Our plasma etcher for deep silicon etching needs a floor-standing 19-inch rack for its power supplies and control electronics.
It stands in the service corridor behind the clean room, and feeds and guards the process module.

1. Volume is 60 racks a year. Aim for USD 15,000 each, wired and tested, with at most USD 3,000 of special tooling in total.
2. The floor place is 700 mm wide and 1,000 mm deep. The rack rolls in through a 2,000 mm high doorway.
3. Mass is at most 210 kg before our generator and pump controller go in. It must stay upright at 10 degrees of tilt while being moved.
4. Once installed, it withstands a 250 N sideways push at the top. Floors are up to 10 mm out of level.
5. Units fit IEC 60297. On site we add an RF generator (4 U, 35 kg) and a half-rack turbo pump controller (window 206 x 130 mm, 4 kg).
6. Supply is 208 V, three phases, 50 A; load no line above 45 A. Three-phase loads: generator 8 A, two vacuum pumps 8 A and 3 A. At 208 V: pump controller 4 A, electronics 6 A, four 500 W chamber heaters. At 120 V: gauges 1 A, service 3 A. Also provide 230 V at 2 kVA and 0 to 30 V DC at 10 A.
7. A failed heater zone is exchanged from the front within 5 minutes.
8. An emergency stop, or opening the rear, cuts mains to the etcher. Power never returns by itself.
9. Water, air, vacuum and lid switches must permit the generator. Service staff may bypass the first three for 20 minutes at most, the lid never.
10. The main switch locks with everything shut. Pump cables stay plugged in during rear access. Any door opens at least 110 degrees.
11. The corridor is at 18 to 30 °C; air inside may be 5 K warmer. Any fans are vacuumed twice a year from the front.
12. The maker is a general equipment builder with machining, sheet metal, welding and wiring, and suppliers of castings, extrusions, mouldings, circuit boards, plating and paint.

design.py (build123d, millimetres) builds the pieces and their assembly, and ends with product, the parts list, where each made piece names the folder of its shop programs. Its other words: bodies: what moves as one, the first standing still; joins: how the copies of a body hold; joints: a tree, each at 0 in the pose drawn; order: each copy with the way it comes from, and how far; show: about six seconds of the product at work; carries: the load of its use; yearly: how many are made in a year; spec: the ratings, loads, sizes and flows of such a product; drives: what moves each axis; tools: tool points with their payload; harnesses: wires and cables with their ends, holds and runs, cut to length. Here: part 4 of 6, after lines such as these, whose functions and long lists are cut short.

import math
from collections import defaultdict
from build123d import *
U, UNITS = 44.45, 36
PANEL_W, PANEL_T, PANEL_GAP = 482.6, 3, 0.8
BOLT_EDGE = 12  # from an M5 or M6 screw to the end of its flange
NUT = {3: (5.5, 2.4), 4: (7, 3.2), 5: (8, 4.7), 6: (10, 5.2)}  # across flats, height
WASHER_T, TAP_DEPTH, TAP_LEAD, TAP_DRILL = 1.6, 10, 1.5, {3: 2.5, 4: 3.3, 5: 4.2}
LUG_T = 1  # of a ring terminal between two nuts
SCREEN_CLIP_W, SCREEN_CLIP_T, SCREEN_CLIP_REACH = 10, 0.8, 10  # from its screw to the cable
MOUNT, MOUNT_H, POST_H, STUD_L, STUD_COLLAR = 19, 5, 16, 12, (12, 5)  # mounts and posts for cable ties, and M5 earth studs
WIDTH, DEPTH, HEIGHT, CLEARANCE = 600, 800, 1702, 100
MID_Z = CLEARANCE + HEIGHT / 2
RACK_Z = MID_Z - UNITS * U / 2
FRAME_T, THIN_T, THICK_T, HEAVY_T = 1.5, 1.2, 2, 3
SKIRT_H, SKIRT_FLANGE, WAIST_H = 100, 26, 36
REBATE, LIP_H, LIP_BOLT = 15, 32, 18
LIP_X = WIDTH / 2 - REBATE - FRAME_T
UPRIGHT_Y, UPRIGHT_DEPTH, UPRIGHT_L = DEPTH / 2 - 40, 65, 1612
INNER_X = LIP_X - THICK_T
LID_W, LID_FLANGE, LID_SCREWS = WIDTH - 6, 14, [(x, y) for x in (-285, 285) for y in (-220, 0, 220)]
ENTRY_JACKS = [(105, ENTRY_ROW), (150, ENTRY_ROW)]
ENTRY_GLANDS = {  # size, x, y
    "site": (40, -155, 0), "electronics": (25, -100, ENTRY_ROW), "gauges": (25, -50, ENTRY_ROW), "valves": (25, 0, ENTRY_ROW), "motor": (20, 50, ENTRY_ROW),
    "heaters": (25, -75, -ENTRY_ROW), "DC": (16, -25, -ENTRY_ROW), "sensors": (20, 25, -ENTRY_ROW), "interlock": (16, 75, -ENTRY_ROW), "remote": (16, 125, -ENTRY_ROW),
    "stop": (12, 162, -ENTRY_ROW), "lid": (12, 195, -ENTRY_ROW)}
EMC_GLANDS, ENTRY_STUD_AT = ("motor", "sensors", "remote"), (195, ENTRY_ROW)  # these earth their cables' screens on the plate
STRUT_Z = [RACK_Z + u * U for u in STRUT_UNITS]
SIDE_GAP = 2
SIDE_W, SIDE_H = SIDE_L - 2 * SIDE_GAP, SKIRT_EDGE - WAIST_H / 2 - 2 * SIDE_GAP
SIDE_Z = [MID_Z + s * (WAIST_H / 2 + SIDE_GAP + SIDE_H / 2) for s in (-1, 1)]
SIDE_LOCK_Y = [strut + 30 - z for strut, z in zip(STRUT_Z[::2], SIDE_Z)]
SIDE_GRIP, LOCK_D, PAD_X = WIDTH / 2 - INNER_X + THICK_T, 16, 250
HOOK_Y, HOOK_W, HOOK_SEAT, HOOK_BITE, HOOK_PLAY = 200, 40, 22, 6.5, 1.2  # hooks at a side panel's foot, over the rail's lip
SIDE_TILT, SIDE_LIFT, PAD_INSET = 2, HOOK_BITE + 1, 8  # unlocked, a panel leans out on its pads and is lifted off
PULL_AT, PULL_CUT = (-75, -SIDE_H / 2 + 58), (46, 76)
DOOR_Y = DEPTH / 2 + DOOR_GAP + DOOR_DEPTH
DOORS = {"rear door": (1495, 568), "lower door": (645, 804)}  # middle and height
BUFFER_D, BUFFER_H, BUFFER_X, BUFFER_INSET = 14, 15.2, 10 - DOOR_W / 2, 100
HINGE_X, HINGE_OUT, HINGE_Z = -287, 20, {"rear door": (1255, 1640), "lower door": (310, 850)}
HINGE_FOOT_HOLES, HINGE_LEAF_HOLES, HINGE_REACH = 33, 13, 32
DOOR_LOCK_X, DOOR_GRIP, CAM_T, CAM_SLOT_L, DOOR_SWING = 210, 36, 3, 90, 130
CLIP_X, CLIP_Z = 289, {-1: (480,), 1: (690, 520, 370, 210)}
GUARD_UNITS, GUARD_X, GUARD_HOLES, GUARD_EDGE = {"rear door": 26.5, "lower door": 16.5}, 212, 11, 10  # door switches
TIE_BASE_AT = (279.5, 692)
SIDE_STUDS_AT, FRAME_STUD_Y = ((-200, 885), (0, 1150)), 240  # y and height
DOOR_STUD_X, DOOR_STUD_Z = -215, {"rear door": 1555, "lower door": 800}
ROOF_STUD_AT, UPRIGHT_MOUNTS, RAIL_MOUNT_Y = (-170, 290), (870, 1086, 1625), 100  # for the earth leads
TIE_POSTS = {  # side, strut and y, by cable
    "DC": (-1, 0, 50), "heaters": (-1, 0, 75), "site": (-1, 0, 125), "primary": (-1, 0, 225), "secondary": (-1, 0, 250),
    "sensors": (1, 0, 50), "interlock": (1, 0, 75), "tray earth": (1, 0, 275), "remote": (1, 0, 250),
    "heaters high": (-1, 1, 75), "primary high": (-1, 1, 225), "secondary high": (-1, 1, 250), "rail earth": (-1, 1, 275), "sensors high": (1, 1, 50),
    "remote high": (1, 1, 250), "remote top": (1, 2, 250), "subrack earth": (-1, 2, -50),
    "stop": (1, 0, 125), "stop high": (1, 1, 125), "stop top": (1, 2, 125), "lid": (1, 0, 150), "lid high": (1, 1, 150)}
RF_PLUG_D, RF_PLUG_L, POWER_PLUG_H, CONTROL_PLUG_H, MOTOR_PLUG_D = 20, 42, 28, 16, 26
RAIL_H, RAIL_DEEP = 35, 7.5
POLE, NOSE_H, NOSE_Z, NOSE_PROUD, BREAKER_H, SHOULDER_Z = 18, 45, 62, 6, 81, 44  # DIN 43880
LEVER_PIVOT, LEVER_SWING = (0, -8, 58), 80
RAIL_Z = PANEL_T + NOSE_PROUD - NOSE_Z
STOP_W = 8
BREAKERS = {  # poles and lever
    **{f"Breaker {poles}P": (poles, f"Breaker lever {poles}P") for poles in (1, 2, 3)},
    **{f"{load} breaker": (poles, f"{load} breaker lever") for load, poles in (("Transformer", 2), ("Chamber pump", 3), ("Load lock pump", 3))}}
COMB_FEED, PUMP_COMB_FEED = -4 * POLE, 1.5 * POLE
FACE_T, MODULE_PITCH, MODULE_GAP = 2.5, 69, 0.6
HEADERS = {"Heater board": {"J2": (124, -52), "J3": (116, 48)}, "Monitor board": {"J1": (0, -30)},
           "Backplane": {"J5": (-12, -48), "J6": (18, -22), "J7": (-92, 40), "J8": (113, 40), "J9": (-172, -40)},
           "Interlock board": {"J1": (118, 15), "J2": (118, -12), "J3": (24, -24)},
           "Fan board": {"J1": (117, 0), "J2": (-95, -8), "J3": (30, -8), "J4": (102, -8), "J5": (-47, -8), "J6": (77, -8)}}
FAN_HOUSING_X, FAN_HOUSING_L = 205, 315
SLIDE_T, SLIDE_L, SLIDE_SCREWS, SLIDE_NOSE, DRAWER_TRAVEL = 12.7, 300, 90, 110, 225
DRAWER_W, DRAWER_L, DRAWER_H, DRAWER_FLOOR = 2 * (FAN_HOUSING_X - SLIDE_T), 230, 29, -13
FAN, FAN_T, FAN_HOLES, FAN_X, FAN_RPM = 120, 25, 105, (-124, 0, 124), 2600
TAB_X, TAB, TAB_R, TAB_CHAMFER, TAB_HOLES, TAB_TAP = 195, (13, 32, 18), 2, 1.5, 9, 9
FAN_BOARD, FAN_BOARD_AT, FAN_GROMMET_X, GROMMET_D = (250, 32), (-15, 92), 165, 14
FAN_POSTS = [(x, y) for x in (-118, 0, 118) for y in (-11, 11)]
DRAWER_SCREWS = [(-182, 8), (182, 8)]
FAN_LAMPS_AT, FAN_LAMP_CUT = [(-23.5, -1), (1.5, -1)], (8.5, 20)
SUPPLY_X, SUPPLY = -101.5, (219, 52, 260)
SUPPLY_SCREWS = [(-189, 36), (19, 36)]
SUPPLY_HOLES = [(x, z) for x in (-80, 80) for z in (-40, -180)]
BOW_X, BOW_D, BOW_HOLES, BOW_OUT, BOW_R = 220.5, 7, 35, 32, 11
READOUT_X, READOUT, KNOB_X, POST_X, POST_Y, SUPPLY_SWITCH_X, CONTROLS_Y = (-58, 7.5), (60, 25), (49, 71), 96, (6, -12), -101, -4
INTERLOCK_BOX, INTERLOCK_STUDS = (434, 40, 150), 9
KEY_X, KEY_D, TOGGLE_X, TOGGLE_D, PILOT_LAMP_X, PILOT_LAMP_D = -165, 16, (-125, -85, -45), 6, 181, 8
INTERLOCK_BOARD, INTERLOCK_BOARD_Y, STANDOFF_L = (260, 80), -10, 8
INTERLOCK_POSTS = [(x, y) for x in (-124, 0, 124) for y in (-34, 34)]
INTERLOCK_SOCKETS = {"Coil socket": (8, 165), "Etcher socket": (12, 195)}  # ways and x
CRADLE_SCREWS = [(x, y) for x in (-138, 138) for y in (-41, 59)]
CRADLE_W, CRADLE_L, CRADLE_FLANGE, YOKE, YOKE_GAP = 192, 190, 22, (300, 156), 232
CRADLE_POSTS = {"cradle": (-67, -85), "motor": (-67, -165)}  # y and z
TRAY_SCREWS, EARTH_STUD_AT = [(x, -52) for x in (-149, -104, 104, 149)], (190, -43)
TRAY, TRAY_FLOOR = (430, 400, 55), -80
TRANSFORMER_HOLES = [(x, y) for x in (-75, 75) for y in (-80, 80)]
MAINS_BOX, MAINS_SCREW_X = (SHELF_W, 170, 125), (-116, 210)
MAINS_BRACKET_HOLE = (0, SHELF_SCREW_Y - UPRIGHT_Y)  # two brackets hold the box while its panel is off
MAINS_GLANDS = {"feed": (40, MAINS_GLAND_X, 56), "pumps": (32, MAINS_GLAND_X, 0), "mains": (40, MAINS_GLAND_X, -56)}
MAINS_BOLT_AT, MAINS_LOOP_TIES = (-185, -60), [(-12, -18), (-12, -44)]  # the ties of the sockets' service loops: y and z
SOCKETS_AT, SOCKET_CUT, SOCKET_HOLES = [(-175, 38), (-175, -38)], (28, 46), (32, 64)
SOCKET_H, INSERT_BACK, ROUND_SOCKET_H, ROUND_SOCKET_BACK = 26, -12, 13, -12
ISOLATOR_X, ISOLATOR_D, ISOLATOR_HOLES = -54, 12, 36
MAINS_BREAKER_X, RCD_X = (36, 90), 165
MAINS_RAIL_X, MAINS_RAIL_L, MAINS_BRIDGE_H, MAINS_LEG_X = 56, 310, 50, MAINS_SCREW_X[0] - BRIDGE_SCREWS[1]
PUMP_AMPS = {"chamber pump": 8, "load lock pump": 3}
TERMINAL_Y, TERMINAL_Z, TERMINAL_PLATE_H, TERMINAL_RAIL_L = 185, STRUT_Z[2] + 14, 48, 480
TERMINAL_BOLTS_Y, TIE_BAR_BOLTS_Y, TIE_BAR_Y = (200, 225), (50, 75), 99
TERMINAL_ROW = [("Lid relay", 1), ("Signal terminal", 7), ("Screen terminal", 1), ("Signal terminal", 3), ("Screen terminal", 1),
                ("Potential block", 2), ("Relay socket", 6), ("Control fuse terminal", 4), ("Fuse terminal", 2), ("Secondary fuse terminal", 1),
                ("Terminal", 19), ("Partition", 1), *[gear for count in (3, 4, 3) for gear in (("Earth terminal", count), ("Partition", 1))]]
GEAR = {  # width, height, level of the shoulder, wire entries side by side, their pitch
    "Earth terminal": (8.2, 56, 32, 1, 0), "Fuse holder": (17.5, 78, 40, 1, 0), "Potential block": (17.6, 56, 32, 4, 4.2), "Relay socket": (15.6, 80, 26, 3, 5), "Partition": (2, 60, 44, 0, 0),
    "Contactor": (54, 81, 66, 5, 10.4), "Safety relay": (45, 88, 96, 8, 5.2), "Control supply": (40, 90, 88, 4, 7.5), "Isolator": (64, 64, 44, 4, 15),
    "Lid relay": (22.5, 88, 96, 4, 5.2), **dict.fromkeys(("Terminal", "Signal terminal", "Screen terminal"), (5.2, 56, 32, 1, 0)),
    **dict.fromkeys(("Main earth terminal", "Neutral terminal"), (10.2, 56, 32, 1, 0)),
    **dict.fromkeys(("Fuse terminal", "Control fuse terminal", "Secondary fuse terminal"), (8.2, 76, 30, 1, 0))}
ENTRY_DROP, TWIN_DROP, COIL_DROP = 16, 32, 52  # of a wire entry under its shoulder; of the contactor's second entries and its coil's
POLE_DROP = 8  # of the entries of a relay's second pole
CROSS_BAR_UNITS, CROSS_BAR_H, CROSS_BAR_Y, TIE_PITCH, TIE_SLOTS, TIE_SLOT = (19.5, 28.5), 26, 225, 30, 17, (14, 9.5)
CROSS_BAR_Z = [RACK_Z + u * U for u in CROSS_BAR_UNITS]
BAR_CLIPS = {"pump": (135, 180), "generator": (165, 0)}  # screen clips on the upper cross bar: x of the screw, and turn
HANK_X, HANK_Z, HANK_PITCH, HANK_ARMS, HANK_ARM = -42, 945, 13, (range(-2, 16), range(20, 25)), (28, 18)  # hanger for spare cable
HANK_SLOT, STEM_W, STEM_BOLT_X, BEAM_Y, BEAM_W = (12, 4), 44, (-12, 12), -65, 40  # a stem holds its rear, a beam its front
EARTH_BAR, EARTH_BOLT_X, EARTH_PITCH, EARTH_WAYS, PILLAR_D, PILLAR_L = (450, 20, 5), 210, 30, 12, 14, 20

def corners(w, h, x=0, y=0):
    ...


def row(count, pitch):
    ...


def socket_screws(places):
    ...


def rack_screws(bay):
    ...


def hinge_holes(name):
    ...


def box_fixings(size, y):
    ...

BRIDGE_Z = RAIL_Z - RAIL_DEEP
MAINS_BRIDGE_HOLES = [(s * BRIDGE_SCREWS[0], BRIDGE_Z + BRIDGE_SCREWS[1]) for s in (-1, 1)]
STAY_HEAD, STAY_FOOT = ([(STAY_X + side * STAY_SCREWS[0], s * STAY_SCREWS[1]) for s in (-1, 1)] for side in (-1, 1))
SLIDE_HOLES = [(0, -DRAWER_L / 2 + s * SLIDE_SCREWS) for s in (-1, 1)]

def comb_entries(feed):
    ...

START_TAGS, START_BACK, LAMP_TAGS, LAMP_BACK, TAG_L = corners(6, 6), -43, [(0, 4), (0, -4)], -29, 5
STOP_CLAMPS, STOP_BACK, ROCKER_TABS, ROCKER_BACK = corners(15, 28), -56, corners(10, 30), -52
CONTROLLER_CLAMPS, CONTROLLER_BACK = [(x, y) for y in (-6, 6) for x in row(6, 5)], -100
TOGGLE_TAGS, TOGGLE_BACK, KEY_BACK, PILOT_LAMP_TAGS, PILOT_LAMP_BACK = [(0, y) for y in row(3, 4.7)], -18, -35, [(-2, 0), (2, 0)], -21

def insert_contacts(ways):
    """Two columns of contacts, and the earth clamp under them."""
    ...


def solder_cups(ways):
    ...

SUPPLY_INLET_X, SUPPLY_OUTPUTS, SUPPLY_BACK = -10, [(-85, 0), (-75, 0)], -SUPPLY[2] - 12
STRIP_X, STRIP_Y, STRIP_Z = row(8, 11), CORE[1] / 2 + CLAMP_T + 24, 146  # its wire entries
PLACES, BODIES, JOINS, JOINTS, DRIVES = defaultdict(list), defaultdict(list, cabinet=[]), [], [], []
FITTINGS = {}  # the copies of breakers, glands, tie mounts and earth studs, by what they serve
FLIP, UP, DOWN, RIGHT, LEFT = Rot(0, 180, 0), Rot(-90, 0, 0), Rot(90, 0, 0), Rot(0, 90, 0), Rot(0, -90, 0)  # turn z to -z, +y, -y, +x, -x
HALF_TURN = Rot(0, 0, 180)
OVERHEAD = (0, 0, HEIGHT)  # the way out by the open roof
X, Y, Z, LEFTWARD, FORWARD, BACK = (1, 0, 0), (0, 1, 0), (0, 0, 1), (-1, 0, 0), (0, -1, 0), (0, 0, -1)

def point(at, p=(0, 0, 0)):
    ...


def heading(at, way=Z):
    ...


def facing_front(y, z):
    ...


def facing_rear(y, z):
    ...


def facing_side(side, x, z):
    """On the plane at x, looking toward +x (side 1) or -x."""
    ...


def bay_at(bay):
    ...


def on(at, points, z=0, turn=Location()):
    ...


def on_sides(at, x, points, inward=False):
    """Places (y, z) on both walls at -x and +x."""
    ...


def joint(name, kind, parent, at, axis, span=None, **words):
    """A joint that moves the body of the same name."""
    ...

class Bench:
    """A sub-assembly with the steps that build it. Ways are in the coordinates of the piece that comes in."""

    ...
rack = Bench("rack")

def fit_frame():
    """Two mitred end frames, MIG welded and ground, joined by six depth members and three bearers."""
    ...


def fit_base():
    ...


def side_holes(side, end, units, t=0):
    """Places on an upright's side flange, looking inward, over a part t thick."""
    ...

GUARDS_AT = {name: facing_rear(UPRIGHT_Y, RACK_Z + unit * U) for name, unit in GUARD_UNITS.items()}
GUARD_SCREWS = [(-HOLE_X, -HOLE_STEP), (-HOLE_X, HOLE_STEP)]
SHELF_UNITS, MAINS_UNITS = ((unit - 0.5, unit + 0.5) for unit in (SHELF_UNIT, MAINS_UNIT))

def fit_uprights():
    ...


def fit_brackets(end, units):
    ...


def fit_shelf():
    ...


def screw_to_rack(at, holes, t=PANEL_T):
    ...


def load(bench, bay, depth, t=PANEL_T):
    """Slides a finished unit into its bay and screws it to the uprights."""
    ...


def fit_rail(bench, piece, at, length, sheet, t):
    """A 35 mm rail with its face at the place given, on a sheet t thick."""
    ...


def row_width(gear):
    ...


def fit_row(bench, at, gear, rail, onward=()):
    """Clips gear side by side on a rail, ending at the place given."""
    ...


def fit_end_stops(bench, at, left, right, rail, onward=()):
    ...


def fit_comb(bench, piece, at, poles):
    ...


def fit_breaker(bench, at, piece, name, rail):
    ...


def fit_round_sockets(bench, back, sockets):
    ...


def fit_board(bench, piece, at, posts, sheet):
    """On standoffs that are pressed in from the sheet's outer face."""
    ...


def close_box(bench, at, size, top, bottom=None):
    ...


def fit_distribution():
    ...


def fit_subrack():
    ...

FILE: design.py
def fit_fans():
    at, drawer = bay_at("fans"), Bench("fan drawer", "fan drawer")
    floor = at * Pos(0, DRAWER_FLOOR, -DRAWER_L / 2)
    pan, holes = drawer.fit("Fan tray", floor * DOWN), [p for x in FAN_X for p in corners(FAN_HOLES, FAN_HOLES, x)]
    drawer.clinch(4, on(floor * DOWN, holes), pan)
    drawer.clinch(3, on(at, DRAWER_SCREWS, -THIN_T, FLIP), pan)
    drawer.fit("Cable grip", at * Pos(FAN_GROMMET_X, 0, -DRAWER_L) * FLIP, join=(pan, "snap"))
    fit_board(drawer, "Fan board", floor * UP * Pos(*FAN_BOARD_AT), FAN_POSTS, pan)
    for turn in (Location(), HALF_TURN):
        slide = drawer.unit(at * turn * Pos(FAN_HOUSING_X, 0, -DRAWER_L / 2), [("Slide channel", Location(), "cabinet"), "Slide bar"], X, 20)
    drawer.fit("Slide screw", on_sides(at, DRAWER_W / 2 - THIN_T, SLIDE_HOLES, True), travel=8)
    joint("fan drawer", "slide", "cabinet", at * Pos(0, 0, -DRAWER_L / 2), Z, (0, DRAWER_TRAVEL), holds_by=slide)
    for number, x in enumerate(FAN_X, 1):
        fan = floor * UP * Pos(x, 0, THIN_T + FAN_T) * FLIP  # struts on top: it blows up through the subrack
        parts = drawer.unit(fan, ["Fan case", ("Fan rotor", Location(), f"fan {number}")], BACK)
        joint(f"fan {number}", "hinge", "fan drawer", fan * Pos(0, 0, FAN_T / 2), Z)
        DRIVES.append({"joint": f"fan {number}", "by": parts, "rated": 0.01, "peak": 0.02, "speed": FAN_RPM * 6, "brake": False})
    drawer.fit("Fan guard", on(floor * UP, [(x, 0) for x in FAN_X], THIN_T + FAN_T))
    drawer.screw(4, 30, on(floor * UP, holes, THIN_T + FAN_T + WASHER_T))
    front = Bench("fan drawer front", "fan drawer")
    face = front.fit("Fan face", at)
    front.fit("Pull tab", on(at, [(-TAB_X, 0), (TAB_X, 0)], FACE_T))
    front.screw(3, 8, on(at, corners(2 * TAB_X, 2 * TAB_HOLES), 0, FLIP))
    for lamp in on(at, FAN_LAMPS_AT, FACE_T):
        front.unit(lamp, ["Fan lamp", "Fan lamp lens"], join=(face, "snap"))
    drawer.take(front, heading(at), 40)
    drawer.screw(3, 6, on(at, DRAWER_SCREWS, FACE_T))
    unit = Bench("fan unit")
    housing = unit.fit("Fan housing", at)
    unit.fit("Cable bush", at * Pos(FAN_GROMMET_X, 0, -FAN_HOUSING_L) * FLIP, join=(housing, "snap"))
    unit.take(drawer, heading(at), FAN_HOUSING_L)
    unit.screw(4, 6, on_sides(at, FAN_HOUSING_X + FACE_T, SLIDE_HOLES))
    load(unit, "fans", FAN_HOUSING_L, FACE_T)

def fit_supply():
    at, unit = bay_at("supply"), Bench("supply unit")
    hanger = unit.fit("Supply hanger", at)
    unit.clinch(3, on(at, SUPPLY_SCREWS, -THICK_T, FLIP), hanger)
    unit.fit("Supply panel", at)
    unit.screw(3, 8, on(at, SUPPLY_SCREWS, PANEL_T))
    unit.fit("Bow handle", on(at, [(-BOW_X, 0), (BOW_X, 0)], PANEL_T))
    unit.fit("Handle screw", on(at, corners(2 * BOW_X, 2 * BOW_HOLES), 0, FLIP))
    supply, switch = at * Pos(SUPPLY_X, 0, PANEL_T), Pos(SUPPLY_SWITCH_X, CONTROLS_Y, 1)
    knobs = {name: Pos(x, 2 * CONTROLS_Y, 3) for name, x in zip(("voltage knob", "current knob"), KNOB_X)}
    case, rocker, *rest = unit.unit(supply, [
        "Supply case", ("Supply rocker", switch, "supply switch"), *[("Supply knob", where, name) for name, where in knobs.items()], "Supply bezel",
        *[("Supply readout", Pos(x, CONTROLS_Y + 1, 3), None) for x in READOUT_X], *[("Binding post", Pos(POST_X, y, 3), None) for y in POST_Y]], travel=SUPPLY[2] + 50)
    joint("supply switch", "hinge", "cabinet", supply * switch, (-1, 0, 0), (0, 24), holds_by=[case, rocker])
    for (name, where), knob in zip(knobs.items(), rest):
        joint(name, "hinge", "cabinet", supply * where, BACK, (0, 3600), holds_by=[case, knob])
    unit.screw(4, 8, [at * Pos(SUPPLY_X + x, SUPPLY[1] / 2 + THICK_T, z) * UP for x, z in SUPPLY_HOLES])
    load(unit, "supply", SUPPLY[2])


def fit_interlock():
    at, unit = bay_at("interlock"), Bench("interlock unit")
    panel, studs = unit.fit("Interlock panel", at), box_fixings(INTERLOCK_BOX, INTERLOCK_STUDS)
    unit.fit("Stud M3", on(at, studs, PANEL_T, FLIP), BACK, 15, (panel, "press"))
    key = at * Pos(KEY_X, 0, PANEL_T)
    pair = unit.unit(key, ["Key switch", ("Key barrel", Location(), "key switch")])
    unit.fit("Bush nut M16", at * Pos(KEY_X, 0) * FLIP)
    joint("key switch", "hinge", "cabinet", key, BACK, (0, 90), holds_by=pair)
    for number, x in enumerate(TOGGLE_X, 1):
        toggle, pivot = at * Pos(x, 0, PANEL_T), Pos(0, 0, 3.5)
        pair = unit.unit(toggle, ["Toggle switch", ("Toggle lever", pivot, f"toggle {number}")], BACK)
        unit.fit("Toggle nut", toggle)
        joint(f"toggle {number}", "hinge", "cabinet", toggle * pivot, (-1, 0, 0), (0, 24), holds_by=pair)
    unit.fit("Pilot lamp", at * Pos(PILOT_LAMP_X, 0, PANEL_T))
    unit.fit("Pilot lamp nut", at * Pos(PILOT_LAMP_X, 0) * FLIP)
    unit.fit("Interlock box", at, BACK)
    unit.fit("Nut M3", on(at, studs, -THIN_T, FLIP), travel=10)
    fit_round_sockets(unit, at * Pos(0, 0, -INTERLOCK_BOX[2]), [(piece, x, 0) for piece, (_, x) in INTERLOCK_SOCKETS.items()])
    bottom, under = Bench("interlock floor"), at * Pos(0, -INTERLOCK_BOX[1] / 2, -INTERLOCK_BOX[2] / 2)
    floor = bottom.fit("Interlock floor", under * DOWN)
    fit_board(bottom, "Interlock board", under * Pos(0, 0, INTERLOCK_BOARD_Y) * UP, INTERLOCK_POSTS, floor)
    unit.take(bottom, BACK, 40)
    close_box(unit, at, INTERLOCK_BOX, "Interlock lid")
    load(unit, "interlock", INTERLOCK_BOX[2])


def fit_adapter():
    at, unit = bay_at("adapter"), Bench("controller adapter")
    cradle = unit.fit("Cradle", at)
    unit.clinch(3, on(at, CRADLE_SCREWS, -THICK_T, FLIP), cradle)
    for name, spot in CRADLE_POSTS.items():
        FITTINGS[f"{name} post"] = unit.fit("Tie post", at * Pos(CRADLE_W / 2, *spot) * RIGHT * Rot(0, 0, 160), travel=10, join=(cradle, "snap"))
    unit.fit("Adapter panel", at)
    unit.screw(3, 8, on(at, CRADLE_SCREWS, PANEL_T))
    load(unit, "adapter", CRADLE_L)


def fit_transformer():
    at, unit = bay_at("transformer"), Bench("transformer unit")
    floor = at * Pos(0, TRAY_FLOOR, -TRAY[1] / 2)
    pan = unit.fit("Transformer tray", floor * DOWN)
    unit.clinch(6, on(floor * DOWN, TRANSFORMER_HOLES), pan)
    unit.clinch(5, on(at, TRAY_SCREWS, -THICK_T, FLIP), pan)
    unit.unit(floor * UP * Pos(0, 0, THICK_T), ["Transformer core", "Transformer coil", "Transformer strip"])
    unit.fit("Bolt M6x12", on(floor * UP, TRANSFORMER_HOLES, THICK_T + 3), travel=14)
    unit.mounts("tray", on(at, [(-150, TRAY_FLOOR + 44), (-120, TRAY_FLOOR + 22)], -TRAY[1], FLIP), pan)
    unit.mounts("tray side", [at * Pos(TRAY[0] / 2 - THICK_T, EARTH_STUD_AT[1], z) * LEFT for z in (-300, -80)], pan)
    unit.fit("Transformer panel", at)
    unit.screw(5, 10, on(at, TRAY_SCREWS, PANEL_T))
    stud = at * Pos(*EARTH_STUD_AT)
    unit.fit("Earth bolt", stud * Pos(0, 0, -THICK_T) * FLIP)
    unit.fit("Earth washer", stud * Pos(0, 0, PANEL_T))
    unit.fit("Nut M6", stud * Pos(0, 0, PANEL_T + WASHER_T))
    load(unit, "transformer", TRAY[1])


def fit_plain_panels():
    for piece, bay in (("Blank panel", "lower blank"), ("Cover panel", "cover"), ("Blank panel", "middle blank"), ("Vent panel", "vent"),
                       ("Blank panel", "upper blank"), ("Rear cover panel", "rear cover")):
        rack.fit(piece, bay_at(bay), travel=60)
        screw_to_rack(bay_at(bay), rack_screws(bay))


def fit_entry():
    unit, outside = Bench("entry plate"), bay_at("entry") * Pos(0, 0, PANEL_T) * FLIP
    plate = unit.fit("Entry plate", outside)
    FITTINGS["entry stud"] = unit.fit("Stud M5", outside * Pos(*ENTRY_STUD_AT), BACK, 15, (plate, "press"))
    unit.fit("Earth nut", outside * Pos(*ENTRY_STUD_AT, PANEL_T), travel=15)
    unit.glands(outside, ENTRY_GLANDS, PANEL_T)
    unit.fit("RF jack", on(outside, ENTRY_JACKS, 0, FLIP))
    unit.fit("RF jack nut", on(outside, ENTRY_JACKS, PANEL_T))
    unit.fit("RF jack cap", on(outside, ENTRY_JACKS, -7, FLIP))
    unit.fit("RF floor plug", on(outside, ENTRY_JACKS, RF_PLUG_L + 13, FLIP), BACK)
    load(unit, "entry", RF_PLUG_L)


def fit_mains():
    at, unit = bay_at("mains"), Bench("mains unit")
    back, level, screws = at * Pos(0, 0, -MAINS_BOX[2]), at * Pos(0, 0, RAIL_Z), [(x, 0) for x in MAINS_SCREW_X]
    box = unit.fit("Mains box", at)
    unit.clinch(4, on(at, screws[1:], -THIN_T, FLIP), box)
    unit.clinch(5, on_sides(at, MAINS_BOX[0] / 2 - THIN_T, [MAINS_BRACKET_HOLE], True), box)
    unit.glands(back, MAINS_GLANDS, THIN_T)
    bolt = back * Pos(*MAINS_BOLT_AT)
    unit.fit("Earth bolt", bolt * Pos(0, 0, THIN_T))
    unit.fit("Earth washer", bolt * FLIP)
    FITTINGS["mains earth nut"] = unit.fit("Nut M6", bolt * FLIP * Pos(0, 0, WASHER_T))
    unit.fit("Nut M6", bolt * FLIP * Pos(0, 0, WASHER_T + NUT[6][1] + LUG_T))

    bank = Bench("pump breaker bank")
    bridge = bank.fit("Mains bridge", at)
    bank.clinch(4, on(at, screws[:1], -THICK_T, FLIP) + on(at, STAY_HEAD, BRIDGE_Z), bridge)
    prop = Bench("bridge stay")
    stay = prop.fit("Bridge stay", at)
    prop.clinch(4, on(back, STAY_FOOT, THIN_T + THICK_T), stay)
    bank.take(prop, heading(at, BACK), 40)
    bank.screw(4, 8, on(at, STAY_HEAD, BRIDGE_Z - 2 * THICK_T, FLIP))
    bank.mounts("loop", [at * Pos(MAINS_LEG_X, y, z) * LEFT * Rot(0, 0, 90) for y, z in MAINS_LOOP_TIES], bridge)
    rail = fit_rail(bank, "Mains rail", level * Pos(MAINS_RAIL_X, 0), MAINS_RAIL_L, bridge, THICK_T)
    for x, pump in zip(MAINS_BREAKER_X, PUMP_AMPS):
        fit_breaker(bank, level * Pos(x, 0), f"{pump.capitalize()} breaker", f"{pump} breaker", rail)
    fit_comb(bank, "Pump busbar", level * Pos(sum(MAINS_BREAKER_X) / 2, 0), 6)
    pivot = Pos(-1.5 * POLE, 0) * Pos(*LEVER_PIVOT)
    pair = bank.unit(level * Pos(RCD_X, 0), ["Leakage breaker", ("Leakage breaker lever", pivot, "leakage breaker")], travel=15, join=(rail, "snap"))
    joint("leakage breaker", "hinge", "cabinet", level * Pos(RCD_X, 0) * pivot, (-1, 0, 0), (0, LEVER_SWING), holds_by=pair)
    fit_row(bank, level * Pos(MAINS_BREAKER_X[0] - 1.5 * POLE, 0), [("Main earth terminal", 3)], rail)
    body = bank.fit("Isolator", level * Pos(ISOLATOR_X, 0), travel=15, join=(rail, "snap"))
    fit_end_stops(bank, level, ISOLATOR_X - GEAR["Isolator"][0] / 2, RCD_X + 2 * POLE, rail)
    unit.take(bank, heading(at, (-1, 0, 0)), 25, [(0, 0, MAINS_BOX[1])])
    unit.fit("Tapping screw", on_sides(at, MAINS_BOX[0] / 2, MAINS_BRIDGE_HOLES)[2:], travel=10)
    unit.screw(4, 8, on(back, STAY_FOOT, 0, FLIP))

    front, isolator, holes = Bench("mains front"), at * Pos(ISOLATOR_X, 0, PANEL_T), corners(ISOLATOR_HOLES, ISOLATOR_HOLES)
    panel = front.fit("Mains panel", at)
    front.clinch(3, on(at, socket_screws(SOCKETS_AT), 0, FLIP), panel)
    front.clinch(4, on(isolator, holes, -PANEL_T, FLIP), panel)
    for socket, latch in zip(on(at, SOCKETS_AT, PANEL_T), (HALF_TURN, Location())):
        front.unit(socket, ["Pump socket", "Pump socket insert", ("Pump socket latch", latch, None)])
    front.screw(3, 10, on(at, socket_screws(SOCKETS_AT), PANEL_T + 4))
    front.fit("Isolator plate", isolator)
    front.screw(4, 8, on(isolator, holes, 2))
    knob = front.fit("Isolator knob", isolator, body="isolator")
    joint("isolator", "hinge", "cabinet", isolator, BACK, (0, 90), holds_by=[body, knob])

    close_box(unit, at, MAINS_BOX, "Mains cover", "Mains cover")
    rack.take(unit, heading(at), MAINS_BOX[2] + 100)
    rack.screw(5, 10, on_sides(at, MAINS_BOX[0] / 2 + THICK_T, [MAINS_BRACKET_HOLE]))
    load(front, "mains", 0)
    rack.screw(4, 8, on(at, screws, PANEL_T), travel=70)


def fit_strut_bridge(bench, piece, at, bolts_y):
    sheet, bolts = bench.fit(piece, at), [(y, STRUT_Z[2]) for y in bolts_y]
    bench.clinch(5, on_sides(Location(), INNER_X - 2 * THICK_T, bolts, True), sheet)
    return sheet, on_sides(Location(), INNER_X, bolts)


def fit_rear_rails():
    bench, over_strut = Bench("tie bar"), (Z, 31, [(WIDTH, 0, 0)])
    _, screws = fit_strut_bridge(bench, "Tie bar", facing_rear(TIE_BAR_Y, STRUT_Z[2]), TIE_BAR_BOLTS_Y)
    rack.take(bench, *over_strut)
    rack.screw(5, 10, screws)
    bench = Bench("terminal rail")
    plate, screws = fit_strut_bridge(bench, "Terminal plate", facing_front(TERMINAL_Y, TERMINAL_Z), TERMINAL_BOLTS_Y)
    face, right = facing_rear(TERMINAL_Y + THICK_T + RAIL_DEEP, TERMINAL_Z), TERMINAL_RAIL_L / 2 - STOP_W - 2
    rail = fit_rail(bench, "Terminal rail", face, TERMINAL_RAIL_L, plate, THICK_T)
    rack.take(bench, *over_strut)
    rack.screw(5, 10, screws)
    fit_row(rack, face * Pos(right, 0), TERMINAL_ROW, rail, [OVERHEAD])
    fit_end_stops(rack, face, right - row_width(TERMINAL_ROW), right, rail, [OVERHEAD])
    for level, unit in zip(("lower", "upper"), CROSS_BAR_UNITS):
        bench, at = Bench(f"{level} cross bar"), facing_front(CROSS_BAR_Y, RACK_Z + unit * U)
        bar = bench.fit("Cross bar", at)
        if level == "lower":
            bench.clinch(5, on(at, [(x, 0) for x in STEM_BOLT_X], -THICK_T, FLIP), bar)
        else:
            for name, (x, turn) in BAR_CLIPS.items():
                bench.screen_clip(name, at * Pos(x, 0) * Rot(0, 0, turn), bar, THICK_T)
        rack.take(bench, FORWARD, 60)
        rack.screw(6, 12, [at for side in (-1, 1) for at in side_holes(side, 1, (unit, unit + 1), THICK_T)], travel=110, onward=[(0, 120, 0)])
    fit_brackets(1, MAINS_UNITS)
    for number, (side, _, y) in enumerate((TIE_POSTS["heaters"], TIE_POSTS["sensors"]), 1):
        low, high = (facing_side(-side, side * LIP_X, MID_Z + z) for z in row(2, WAIST_H + 2 * LIP_BOLT))
        rack.mounts(f"{SIDES[side]} rail", [Pos(0, RAIL_MOUNT_Y) * low, Pos(0, y) * high * Rot(0, 0, 90)], f"Waist rail-{number}", [(-side * 100, 0, 0), (0, -DEPTH, 0)])
    bar, ends = facing_rear(CROSS_BAR_Y + THICK_T, CROSS_BAR_Z[0]), [(-EARTH_BOLT_X, 0), (EARTH_BOLT_X, 0)]
    rack.fit("Earth pillar", on(bar, ends))
    rack.fit("Earth bar", bar * Pos(0, 0, PILLAR_L))
    rack.fit("Bolt M6x35", on(bar, ends, PILLAR_L + EARTH_BAR[2]))
    rack.fit("Nut M6", on(bar, ends, -THICK_T, FLIP), travel=12)
    rack.screw(5, 10, on(bar, [(x, 0) for x in row(EARTH_WAYS, EARTH_PITCH)], PILLAR_L + EARTH_BAR[2]))


def fit_hanger():
    bench, foot = Bench("hank hanger"), Pos(HANK_X, CROSS_BAR_Y + BOLT_EDGE, HANK_Z)
    stem = bench.fit("Hanger stem", Pos(0, CROSS_BAR_Y, CROSS_BAR_Z[0]))
    bench.clinch(5, foot * Pos(0, 0, THICK_T), stem)
    bench.fit("Hank hanger", Pos(HANK_X, 0, HANK_Z), BACK)
    bench.screw(5, 10, foot * Pos(0, 0, -THICK_T) * FLIP)
    rack.take(bench, FORWARD, DEPTH)
    rack.screw(5, 10, on(facing_front(CROSS_BAR_Y, CROSS_BAR_Z[0]), [(x, 0) for x in STEM_BOLT_X], THICK_T))
    bench, at = Bench("hanger beam"), Pos(0, BEAM_Y, HANK_Z - THICK_T)
    beam = bench.fit("Hanger beam", at)
    bench.clinch(5, at * Pos(HANK_X, 0, -THICK_T) * FLIP, beam)
    rack.take(bench, BACK, 60, [(WIDTH, 0, 0)])
    rack.screw(6, 12, on_sides(Location(), LIP_X - THICK_T, [(BEAM_Y, MID_Z - WAIST_H / 2 - LIP_BOLT)], True), travel=110, onward=[(0, -DEPTH, 0)])
    rack.screw(5, 10, at * Pos(HANK_X, 0, THICK_T))


def fit_roof():
    bench, at = Bench("roof"), Pos(0, 0, CLEARANCE + HEIGHT)
    roof = bench.fit("Roof", at)
    bench.earth_stud("roof", at * Pos(*ROOF_STUD_AT, -FRAME_T) * FLIP, roof)
    rack.take(bench)
    rack.screw(5, 10, on(at, LID_SCREWS))


def fit_skin():
    ledge = -SIDE_GAP - SIDE_H / 2
    for side in (-1, 1):
        for level, z, lock_y, stud in zip(("lower", "upper"), SIDE_Z, SIDE_LOCK_Y, SIDE_STUDS_AT):
            name, at = f"{level} {SIDES[side]}", facing_side(side, side * WIDTH / 2, z)
            bench, lock = Bench(f"{name} panel", f"{name} panel"), at * Pos(0, lock_y)
            panel = bench.fit(f"{level.title()} side panel", at)
            bench.earth_stud(name, Pos(side * (WIDTH / 2 - THIN_T), *stud) * (LEFT if side > 0 else RIGHT), panel)
            bench.fit("Panel pad", [at * Pos(x, -SIDE_H / 2, -PAD_INSET) * UP for x in (-PAD_X, PAD_X)], BACK, 10, (panel, "glue"))
            bench.fit("Panel hook", on(at, [(x, ledge + LIP_H) for x in (-HOOK_Y, HOOK_Y)], -THIN_T), BACK, 10, (panel, "weld"))
            if level == "upper":
                bench.fit("Flush pull", at * Pos(*PULL_AT), join=(panel, "snap"))
            pair = fit_lock(bench, lock, "Side lock", f"{name} lock", THIN_T)
            foot = at * Pos(0, ledge, -PAD_INSET)
            joint(f"{name} panel", "hinge", "cabinet", foot, X, (0, SIDE_TILT), lifts_off=True, after={f"{name} lock": 90}, holds_by="hand")
            joint(f"{name} lock", "hinge", f"{name} panel", lock, Z, (0, 90), holds_by=pair)
            rack.take(bench, Z, SIDE_LIFT, [(side * 60, 0, 0)])
            rack.steps[-1]["turn"] = {"at": point(foot), "axis": heading(at, X), "angle": SIDE_TILT}
            rack.fit("Side lock cam", lock * Pos(0, 0, -SIDE_GRIP), BACK, body=f"{name} lock", onward=[OVERHEAD])
            fix_cam(lock * Pos(0, 0, -SIDE_GRIP), f"{name} lock", 40)
    rack.fit("Tie base", facing_front(-DEPTH / 2, RACK_Z) * Pos(*TIE_BASE_AT), join=("Front post-1", "glue"))
    for side, post in ((-1, "Hinge post-1"), (1, "Latch post-1")):
        rack.fit("Cable clip", on(facing_rear(DEPTH / 2, 0), [(-side * CLIP_X, z) for z in CLIP_Z[side]]), join=(post, "glue"))
    beside_sockets = [(-CLIP_X, y) for _, y in SOCKETS_AT]  # these lead the pump cables out sideways, between the doors
    rack.fit("Cable clip", on(bay_at("mains"), beside_sockets, DEPTH / 2 - UPRIGHT_Y, Rot(0, 0, 90)), join=("Latch post-1", "glue"))


def fit_lock(bench, at, piece, body, t):
    pair = bench.unit(at, [piece, (f"{piece} spindle", Location(), body)])
    bench.fit("Bush nut M16", at * Pos(0, 0, -t) * FLIP)
    return pair


def fix_cam(at, body, travel):
    rack.fit("Washer M4", at * Pos(0, 0, -CAM_T) * FLIP, travel=travel, body=body, onward=[OVERHEAD])
    rack.screw(4, 8, at * Pos(0, 0, -CAM_T - 0.8) * FLIP, body, travel, [OVERHEAD])


def fit_door(name):
    switch, (middle, high) = GUARDS_AT[name] * Pos(-GUARD_X, 0), DOORS[name]
    bench, holes = Bench(f"{name} switch"), [(0, -GUARD_HOLES), (0, GUARD_HOLES)]
    plate = bench.fit("Door switch plate", switch)
    bench.clinch(4, on(switch, holes, 0, FLIP), plate)
    FITTINGS[f"{name} switch"] = bench.fit("Door switch", switch * Pos(0, 0, PANEL_T))
    bench.screw(4, 12, on(switch, holes, PANEL_T + 5))
    rack.take(bench, Y, 60)
    screw_to_rack(GUARDS_AT[name], GUARD_SCREWS)

    leaf, at, latch = Bench(name, name), facing_rear(DOOR_Y, middle), f"{name} lock"
    door = leaf.fit(name.capitalize(), at)
    leaf.clinch(4, on(at, hinge_holes(name), -FRAME_T, FLIP), door)
    leaf.earth_stud(name, Pos(DOOR_STUD_X, DOOR_Y - FRAME_T, DOOR_STUD_Z[name]) * DOWN, door)
    leaf.fit("Door buffer", on(at, [(BUFFER_X, y) for y in row(2, high - 2 * BUFFER_INSET)], -FRAME_T), BACK, join=(door, "glue"))
    leaf.fit("Door magnet", switch * Pos(0, 0, DOOR_Y - FRAME_T - UPRIGHT_Y) * FLIP, join=(door, "glue"))
    lock = at * Pos(-DOOR_LOCK_X, 0) * Rot(0, 0, -90)
    pair = fit_lock(leaf, lock, "Door lock", latch, FRAME_T)
    pins = [Pos(HINGE_X, DEPTH / 2 + HINGE_OUT, z) for z in HINGE_Z[name]]
    for pin in pins:
        leaf.unit(pin, ["Hinge leaf", ("Hinge foot", Location(), "cabinet")], Y)
    leaf.screw(4, 8, on(at, hinge_holes(name), 4))
    rack.take(leaf, Y, 80)
    rack.screw(4, 8, [pin * Pos(0, 4 - HINGE_OUT, s * HINGE_FOOT_HOLES) * UP for pin in pins for s in (-1, 1)])
    cam = lock * Pos(0, 0, -DOOR_GRIP)
    rack.fit("Door lock cam", cam, BACK, CAM_T, body=latch, onward=[(-60, 0, 0), (0, -DEPTH / 2, 0), OVERHEAD])
    fix_cam(cam, latch, UPRIGHT_Y)
    joint(name, "hinge", "cabinet", pins[1], Z, (0, DOOR_SWING), after={latch: 90}, holds_by="hand")
    joint(latch, "hinge", name, lock, Z, (0, 90), holds_by=pair)


def fit_doors():
    for name in DOORS:
        fit_door(name)


SIDES, ENDS = {-1: "left", 1: "right"}, {-1: "front", 1: "rear"}
for stage in (fit_frame, fit_base, fit_uprights, fit_rear_rails, fit_hanger, fit_transformer, fit_shelf, fit_adapter, fit_interlock, fit_supply, fit_fans,
              fit_subrack, fit_distribution, fit_entry, fit_mains, fit_plain_panels, fit_skin, fit_doors, fit_roof):
    stage()


def copies(piece, shape):
    return [at * shape for at in PLACES[piece]]


# ---- Wiring: how harnesses are made up ----
HARNESSES = []
STITCH, TIE_ROOM = 4, 26  # step between the breakouts of a loom; none lies nearer to a tie or a bend
PLUG_L = {"heavy-duty": 60, "M12 4": 40, "M12 8": 40, "M12 12": 40, "M12 power 4": 46, "C13": 44, "header": 20, "angled": 15}


def entries(top, bottom, pitch, high, level):
    """Wire entries of switchgear by their marks, from left to right: place, and way out."""
    return {mark: ((x, s * high / 2, level), (0, s, 0)) for s, marks in ((1, top.split()), (-1, bottom.split())) for mark, x in zip(marks, row(len(marks), pitch))}


def gear_entries(piece, top, bottom, drop=ENTRY_DROP):
    _, high, level, _, pitch = GEAR[piece]
    return entries(top, bottom, pitch, high, level - drop)


def numbers(last, first=1):
    return [str(k) for k in range(first, last + 1)]


def rear_tags(marks, points, z):
    return {mark: ((*p, z), BACK) for mark, p in zip(marks.split(), points)}


CLAMPS = {
    **{piece: gear_entries(piece, "a", "b") for piece in GEAR if GEAR[piece][3] == 1},
    **{piece: gear_entries(piece, top, bottom) for piece, top, bottom in (
        ("Potential block", "1 2 3 4", "5 6 7 8"), ("Control supply", "+ +2 -2 -", "PE L1 n L2"),
        ("Safety relay", "S33 S34 14 24 S11 S21 S12 S22", "A1 13 23 33 34 41 42 A2"), ("Isolator", "1 3 5 7", "2 4 6 8"))},
    "Contactor": (gear_entries("Contactor", "1 3 5 13 21", "2 4 6 14 22") | gear_entries("Contactor", "1b 3b 5b - -", "2b 4b 6b - -", TWIN_DROP)
                  | gear_entries("Contactor", "- - - - A1", "- - - - A2", COIL_DROP)),
    "Relay socket": gear_entries("Relay socket", "A2 12 A3", "11 A1 14") | gear_entries("Relay socket", "21 22 24", "- - -", POLE_DROP),
    "Lid relay": (gear_entries("Lid relay", "- - S33 S34", "S11 S12 S22 S21") | gear_entries("Lid relay", "33 34 41 42", "14 13 24 23", TWIN_DROP)
                  | gear_entries("Lid relay", "- - - A2", "- - - A1", COIL_DROP)),
    **{piece: entries(" ".join("1357"[:poles]), " ".join("2468"[:poles]), POLE, BREAKER_H, SHOULDER_Z - ENTRY_DROP)
       for piece, (poles, *_) in (BREAKERS | {"Leakage breaker": (4,)}).items()},
    "Comb busbar": rear_tags("1 2 3", comb_entries(COMB_FEED), 0),
    "Pump busbar": rear_tags("1 2 3", comb_entries(PUMP_COMB_FEED), 0),
    **{f"{piece} insert": rear_tags(f"{marks} PE", insert_contacts(len(marks.split())), INSERT_BACK) for piece, marks in (
        ("Feed inlet", "1 2 3 4"), ("Pump outlet", "1 2 3 4"), ("Pump socket", "1 2 3 4 5 6"), ("Branch outlet", "1 2 3 4 5 6 7 8 9 10"))},
    **{piece: rear_tags(" ".join(numbers(ways)), solder_cups(ways), ROUND_SOCKET_BACK) for piece, ways in (
        ("Stop loop socket", 4), ("Stop loop inlet", 4), ("Control power socket", 4), ("Coil socket", 8), ("Etcher socket", 12))},
    "Heater switch": rear_tags("1 2 3 4", ROCKER_TABS, ROCKER_BACK),
    "Temperature controller": rear_tags("1 2 3 4 5 6", CONTROLLER_CLAMPS, CONTROLLER_BACK),
    "Key switch": rear_tags("1 2", LAMP_TAGS, KEY_BACK),
    "Toggle switch": rear_tags("1 2 3", TOGGLE_TAGS, TOGGLE_BACK),
    "Pilot lamp": rear_tags("X1 X2", PILOT_LAMP_TAGS, PILOT_LAMP_BACK),
    "Start button housing": rear_tags("X2 X1 14 13", START_TAGS, START_BACK),
    **dict.fromkeys(("Supply lamp", "Fan lamp"), rear_tags("X1 X2", LAMP_TAGS, LAMP_BACK)),
    "Stop contacts": rear_tags("11 12 21 22", STOP_CLAMPS, STOP_BACK),
    "Supply case": rear_tags("+ -", SUPPLY_OUTPUTS, SUPPLY_BACK),
    "Transformer strip": {mark: ((x, STRIP_Y, STRIP_Z), Y) for mark, x in zip("P1 P2 PE S1 S2 N SE E".split(), STRIP_X)},
}
SOLDERED = ("Stop loop", "Control power socket", *INTERLOCK_SOCKETS, "Start button", "Supply lamp", "Fan lamp", "Pilot lamp", "Key switch", "Toggle switch")


def place_of(copy):
    piece, number = copy.rsplit("-", 1)
    return PLACES[piece][int(number) - 1]


def clamp(copy, mark):
    spot, out = CLAMPS[copy.rsplit("-", 1)[0]][mark]
    return Vector(point(place_of(copy), spot)), Vector(heading(place_of(copy), out))


def plain(vector):
    return [round(v, 3) + 0.0 for v in vector]

class Harness:
    """Wires and cables that are made up together. A way lists ends and holds by name, and points in the frame given.
    "Contactor-1.2,4" names clamps of a copy, or cores at a stripped end. A core is net, colour and amps."""

    def __init__(self, name, after, frame=Location()):
        self.frame, self.spots = frame, {}
        self.ends, self.holds, self.runs, self.wires, self.cables = {}, {}, [], [], []
        HARNESSES.append({"name": name, "after": after, "ends": self.ends, "holds": self.holds, "runs": self.runs, "wires": self.wires, "cables": self.cables})

    def at(self, item):
        return self.spots[item][0] if isinstance(item, str) else item if isinstance(item, Vector) else Vector(point(self.frame, item))

    def end(self, name, at, out, stiff=0, **words):
        self.spots[name], self.ends[name] = (Vector(at), Vector(out), stiff), {**words, "at": plain(at), "along" if words["by"] == "strip" else "out": plain(out)}
        return name

    def hold(self, at, along, **words):
        name = f"h{len(self.holds) + 1}"
        self.spots[name], self.holds[name] = (Vector(at), Vector(along), 0), {**words, "at": plain(at), "along": plain(along)}
        return name

    def strip(self, name, at, along):
        """Where a jacket ends; along is the way on to the cores."""
        return self.end(name, self.at(at), heading(self.frame, along), by="strip")

    def plug(self, copy, by, mouth, out=Z, row=X, **words):
        at = place_of(copy)
        return self.end(copy, point(at, mouth), heading(at, out), PLUG_L.get(by, 0), on=copy, by=by, row=heading(at, row), **words)

    def header(self, copy, ref, out, **words):
        at, spot = place_of(copy), HEADERS[copy.rsplit("-", 1)[0]][ref]
        self.spots[ref], self.ends[ref] = (Vector(point(at, spot)), Vector(heading(at, out)), PLUG_L["header"]), {"board": copy, "ref": ref, "out": heading(at, out), **words}
        return ref

    def ring(self, copy, d, out, spot=(0, 0, 0), **words):
        at = place_of(copy)
        return self.end(f"lug {len(self.ends) + 1}", point(at, spot), heading(self.frame, out), 11, on=copy, by=f"ring M{d}", row=heading(at), **words)

    def tie(self, copy, at, along, **words):
        return self.hold(self.at(at), heading(self.frame, along), tie=copy, **words)

    def mount(self, name, d, along=BACK, **words):
        high = POST_H if name.endswith("post") else MOUNT_H
        return self.tie(FITTINGS[name], Vector(point(place_of(FITTINGS[name]), (0, 0, high + d / 2))), along, **words)

    def screen_clip(self, name, d):
        """Grips a cable that runs down, on its bared screen."""
        copy = FITTINGS[f"{name} clip"]
        return self.hold(point(place_of(copy), (SCREEN_CLIP_REACH, 0, d / 2 + SCREEN_CLIP_T)), BACK, by=copy)

    def gland(self, name, sense=1, **words):
        """Sense 1 leads out of the wall."""
        copy = FITTINGS[f"{name} gland"]
        return self.hold(point(place_of(copy), (0, 0, 12)), heading(place_of(copy), (0, 0, sense)), by=copy, **words)

    def leave(self, name, **words):
        """Out by a gland in the entry plate, and on to the etcher."""
        return [self.gland(name, **words), self.end(f"{name} outside", point(place_of(FITTINGS[f"{name} gland"]), (0, 0, 60)), FORWARD, by="open")]

    def clamps(self, spec, count=1):
        """The end for these clamps, and its pins: from 1 onward, if none is named."""
        copy, _, marks = spec.partition(".")
        marks = marks.split(",") if marks else numbers(count)
        if copy in self.ends:
            return copy, marks
        pins = {mark: clamp(copy, mark)[0] for mark in marks}
        by = "solder" if copy.startswith(SOLDERED) else "spade 6.3" if copy.startswith("Heater switch") else "ferrule"
        middle = sum(pins.values(), Vector()) / len(pins)
        return self.end(f"{copy} {' '.join(marks)}", middle, clamp(copy, marks[0])[1], 5, on=copy, by=by, pins={m: plain(p) for m, p in pins.items()}), marks

    def dress(self, *way, **words):
        self.runs.append({"via": [item if isinstance(item, str) else plain(self.at(item)) for item in way], "dressed": True, **words})

    def link(self, first, last, mm2, cores, *way, free=False, **words):
        """Single wires, bent by hand along the way, or left free in a loop so that a module can be drawn."""
        (a, pins_a), (b, pins_b) = self.clamps(first, len(cores)), self.clamps(last, len(cores))
        (self.lay if free else self.dress)(a, *way, b, **words)
        self.wires += [[net, f"{a}.{p}", f"{b}.{q}", f"{mm2} mm2 {colour}", amps] for (net, colour, amps), p, q in zip(cores, pins_a, pins_b)]

    def lace(self, way, bend, wires):
        """A loom along the way, which each wire leaves beside its clamps. A wire is core, mm2 and its two clamps."""
        line, marks = [self.at(way[0])], {0: way[0]}
        for item in way[1:]:
            span = self.at(item) - line[-1]
            count = round(span.length / STITCH)
            line += [line[-1] + span * (k / count) for k in range(1, count + 1)]
            marks[len(line) - 1] = item

        def station(spot):
            return min(range(len(line)), key=lambda k: (line[k] - spot).length)

        groups, branches, senses, tips = defaultdict(list), defaultdict(list), {}, {}
        for *_, first, last in wires:
            pair = [spec.split(".") for spec in (first, last)]
            here, there = (station(self.at(copy) if copy in self.ends else clamp(copy, mark)[0]) for copy, mark in pair)
            for (copy, mark), sense in zip(pair, (1, -1) if there > here else (-1, 1)):
                sense = senses.setdefault(copy if copy in self.ends else (copy, mark), sense)
                groups[copy, sense, mark * (copy not in self.ends and copy.startswith((*GEAR, *BREAKERS)))].append(mark)
        for (copy, sense, _), pins in groups.items():
            name = self.clamps(f"{copy}.{','.join(pins)}")[0]
            tips |= {f"{copy}.{pin}": f"{name}.{pin}" for pin in pins}
            at, out, stiff = self.spots[name]
            k = station(at + out * TIE_ROOM * (name not in way))
            along = (line[k] - line[k - 1]).normalized()
            corner = line[k] + along * (at - line[k]).dot(along) * (k not in marks)
            k += sense * math.ceil(bend / STITCH + 0.5) * (name not in way)
            while name not in way and any(abs(k - mark) * STITCH < TIE_ROOM for mark in list(marks)[1:-1]):
                k += sense
            lead = at + out * (stiff + bend * (1 if (corner - at).dot(out) > 0 else 2))
            branches[k].append([name] if name in way else [name, lead, corner] if (corner - at).cross(out).length > 1 else [name, corner])
        first, last = min(branches), max(branches)
        stretches = {k: [item] for k, item in marks.items() if first < k < last}
        for k, ways in branches.items():
            if k in (first, last) and len(ways) == 1:
                stretches[k] = ways[0][::1 if k == first else -1]
            else:
                stretches[k] = [self.hold(line[k], (line[k + 1] - line[k]).normalized())]
                for branch in ways:
                    self.dress(*branch, *stretches[k])
        self.dress(*[item for k in sorted(stretches) for item in stretches[k]])
        self.wires += [[net, tips[first], tips[last], f"{mm2} mm2 {colour}", amps] for (net, colour, amps), mm2, first, last in wires]

    def lay(self, *way, **words):
        """A free run, cut to the length of a fair curve through the way."""
        via, start = [way[0]], 0
        for k, item in enumerate(way):
            if k and isinstance(item, str):
                (a, leaves, stiff_a), (b, comes, stiff_b) = self.spots[way[start]], self.spots[item]
                leaves *= -1 if "along" in self.ends.get(way[start], ()) else 1
                comes *= -1 if "out" in self.ends.get(item, ()) else 1
                points = [self.at(p) for p in way[start + 1:k]]
                curve = Edge.make_spline([a + leaves * stiff_a, *points, b - comes * stiff_b], [leaves, comes], scale=False)
                via, start = [*via, round(curve.length), *map(plain, points), item], k
        self.runs.append({"via": via, **words})

    def cable(self, kind, d, cores, first, last):
        (a, pins_a), (b, pins_b) = self.clamps(first, len(cores)), self.clamps(last, len(cores))
        self.cables.append({"kind": kind, "d": d, "from": a, "to": b, "cores": [[net, p, q, colour, amps] for (net, colour, amps), p, q in zip(cores, pins_a, pins_b)]})


# ---- Wiring ----
# Site supply, 208 V, three phases, 50 A, loaded to 38.8, 39.5 and 38.7 A: site cable, isolator, leakage breaker with its 50 A trip, feed cable, contactor;
#   then the pump feed cable to two motor breakers (8 A and 3 A) and their sockets, and the comb to nine branch breakers, whose two cables go to the terminal rail.
# Branches from the rail: generator 8 A, pump controller 4 A, DC supply 2 A, heaters 2 x 4.8 A and transformer 10.1 A by the power cables;
#   electronics 6 A by the electronics supply cable; gauges 1 A and service 3 A, at 120 V, by the gauge supply cable.
# Transformer, 230 V 8.7 A, its neutral earthed on its own strip: back to the rail, through the secondary fuse, out by the electronics supply cable.
# DC supply, 0 to 30 V, 10 A: out by the DC output cable. Pump controller, 48 V 5 A: out to the turbo pump by the motor cable.
# Control supply, 24 V 4 A, fused ahead of the contactor: safety relay, start button, contactor coil and lamps by the control loom; by the control
#   power cable to four 2 A fuses on the rail, for the gas valves (valve cable), interlock unit, three fans and subrack (control cables).
# Stop button, both door switches, and the etcher's stop buttons and gas alarm: two channels in series, each by its own cable, to the safety relay,
#   which drops the contactor and the valves.
#   Only the start button resets the relay, through the contactor's mirror contact; the valves' 24 V passes both relay and contactor.
# Heaters, 4 x 500 W: backplane, rocker switch, fuse, two-pole limit relay, solid-state relay, heater loom. The pump's permit holds each limit relay in,
#   through its zone's hand-reset thermostat. Thermostats, sensors and the pressure gauge return by the sensor loom.
# Fans: the fan board feeds them and the first lamp, and lights the second when an alarm output opens.
# Water, air, vacuum and lid switches: interlock loom to the interlock board. Water and air permit relay 2 (pump controller) and the heaters;
#   all four permit relay 1 (generator) and let the etcher's commands through to relays 3 to 6 (gas valves).
#   The key's bypass of the first three ends after 15 minutes, and the lamp is dark while it lasts.
# The lid's two safety contacts: lid switch cable to the lid relay, whose contacts lie in the generator's permit, in the valves' 24 V and ahead of relay 1's coil.
#   Nothing bypasses it, and it closes again only if both channels and relay 1 have dropped; relay 1 pulls in only after it.
# The etcher works generator and pump controller by the remote cable, the signal terminals and their control cables.
# Earth: from the mains box's bolt to the earth bar, and from there to frame, lower door, side panels, entry plate, transformer tray and rail;
#   from the rail to subrack, upper door and roof, and from a stud on the subrack to the heaters.
# Screens: sensor loom, remote and motor cable all round in their EMC glands; sensor loom and both control cables in metal clips; drain cores on the rail.
FULL_LOAD, EARTH = 40, ("PE", "green-yellow", 0)
MAINS_OPEN = "@pump breaker bank"  # the step after which the mains unit is wired, with its panel and covers off
LOADED = "@mains unit"  # the step after which the rack is cabled


def phases(name, count, amps):
    return [(f"{name} L{k + 1}", colour, amps) for k, colour in enumerate(("brown", "black", "grey")[:count])]


def mains(name):
    return [*phases(name, 3, FULL_LOAD), (f"{name} N", "blue", 4)]


def control(net, amps=0.2):
    return net, "white" if net == "0V" else "blue", amps


NEUTRAL, PUMPS = mains("feed")[3], phases("bus", 3, sum(PUMP_AMPS.values()))


def hood(h, copy, amps, **words):
    return h.plug(copy, "heavy-duty", (0, 0, SOCKET_H), row=Y, amps=amps, keyed="coding pins", **words)
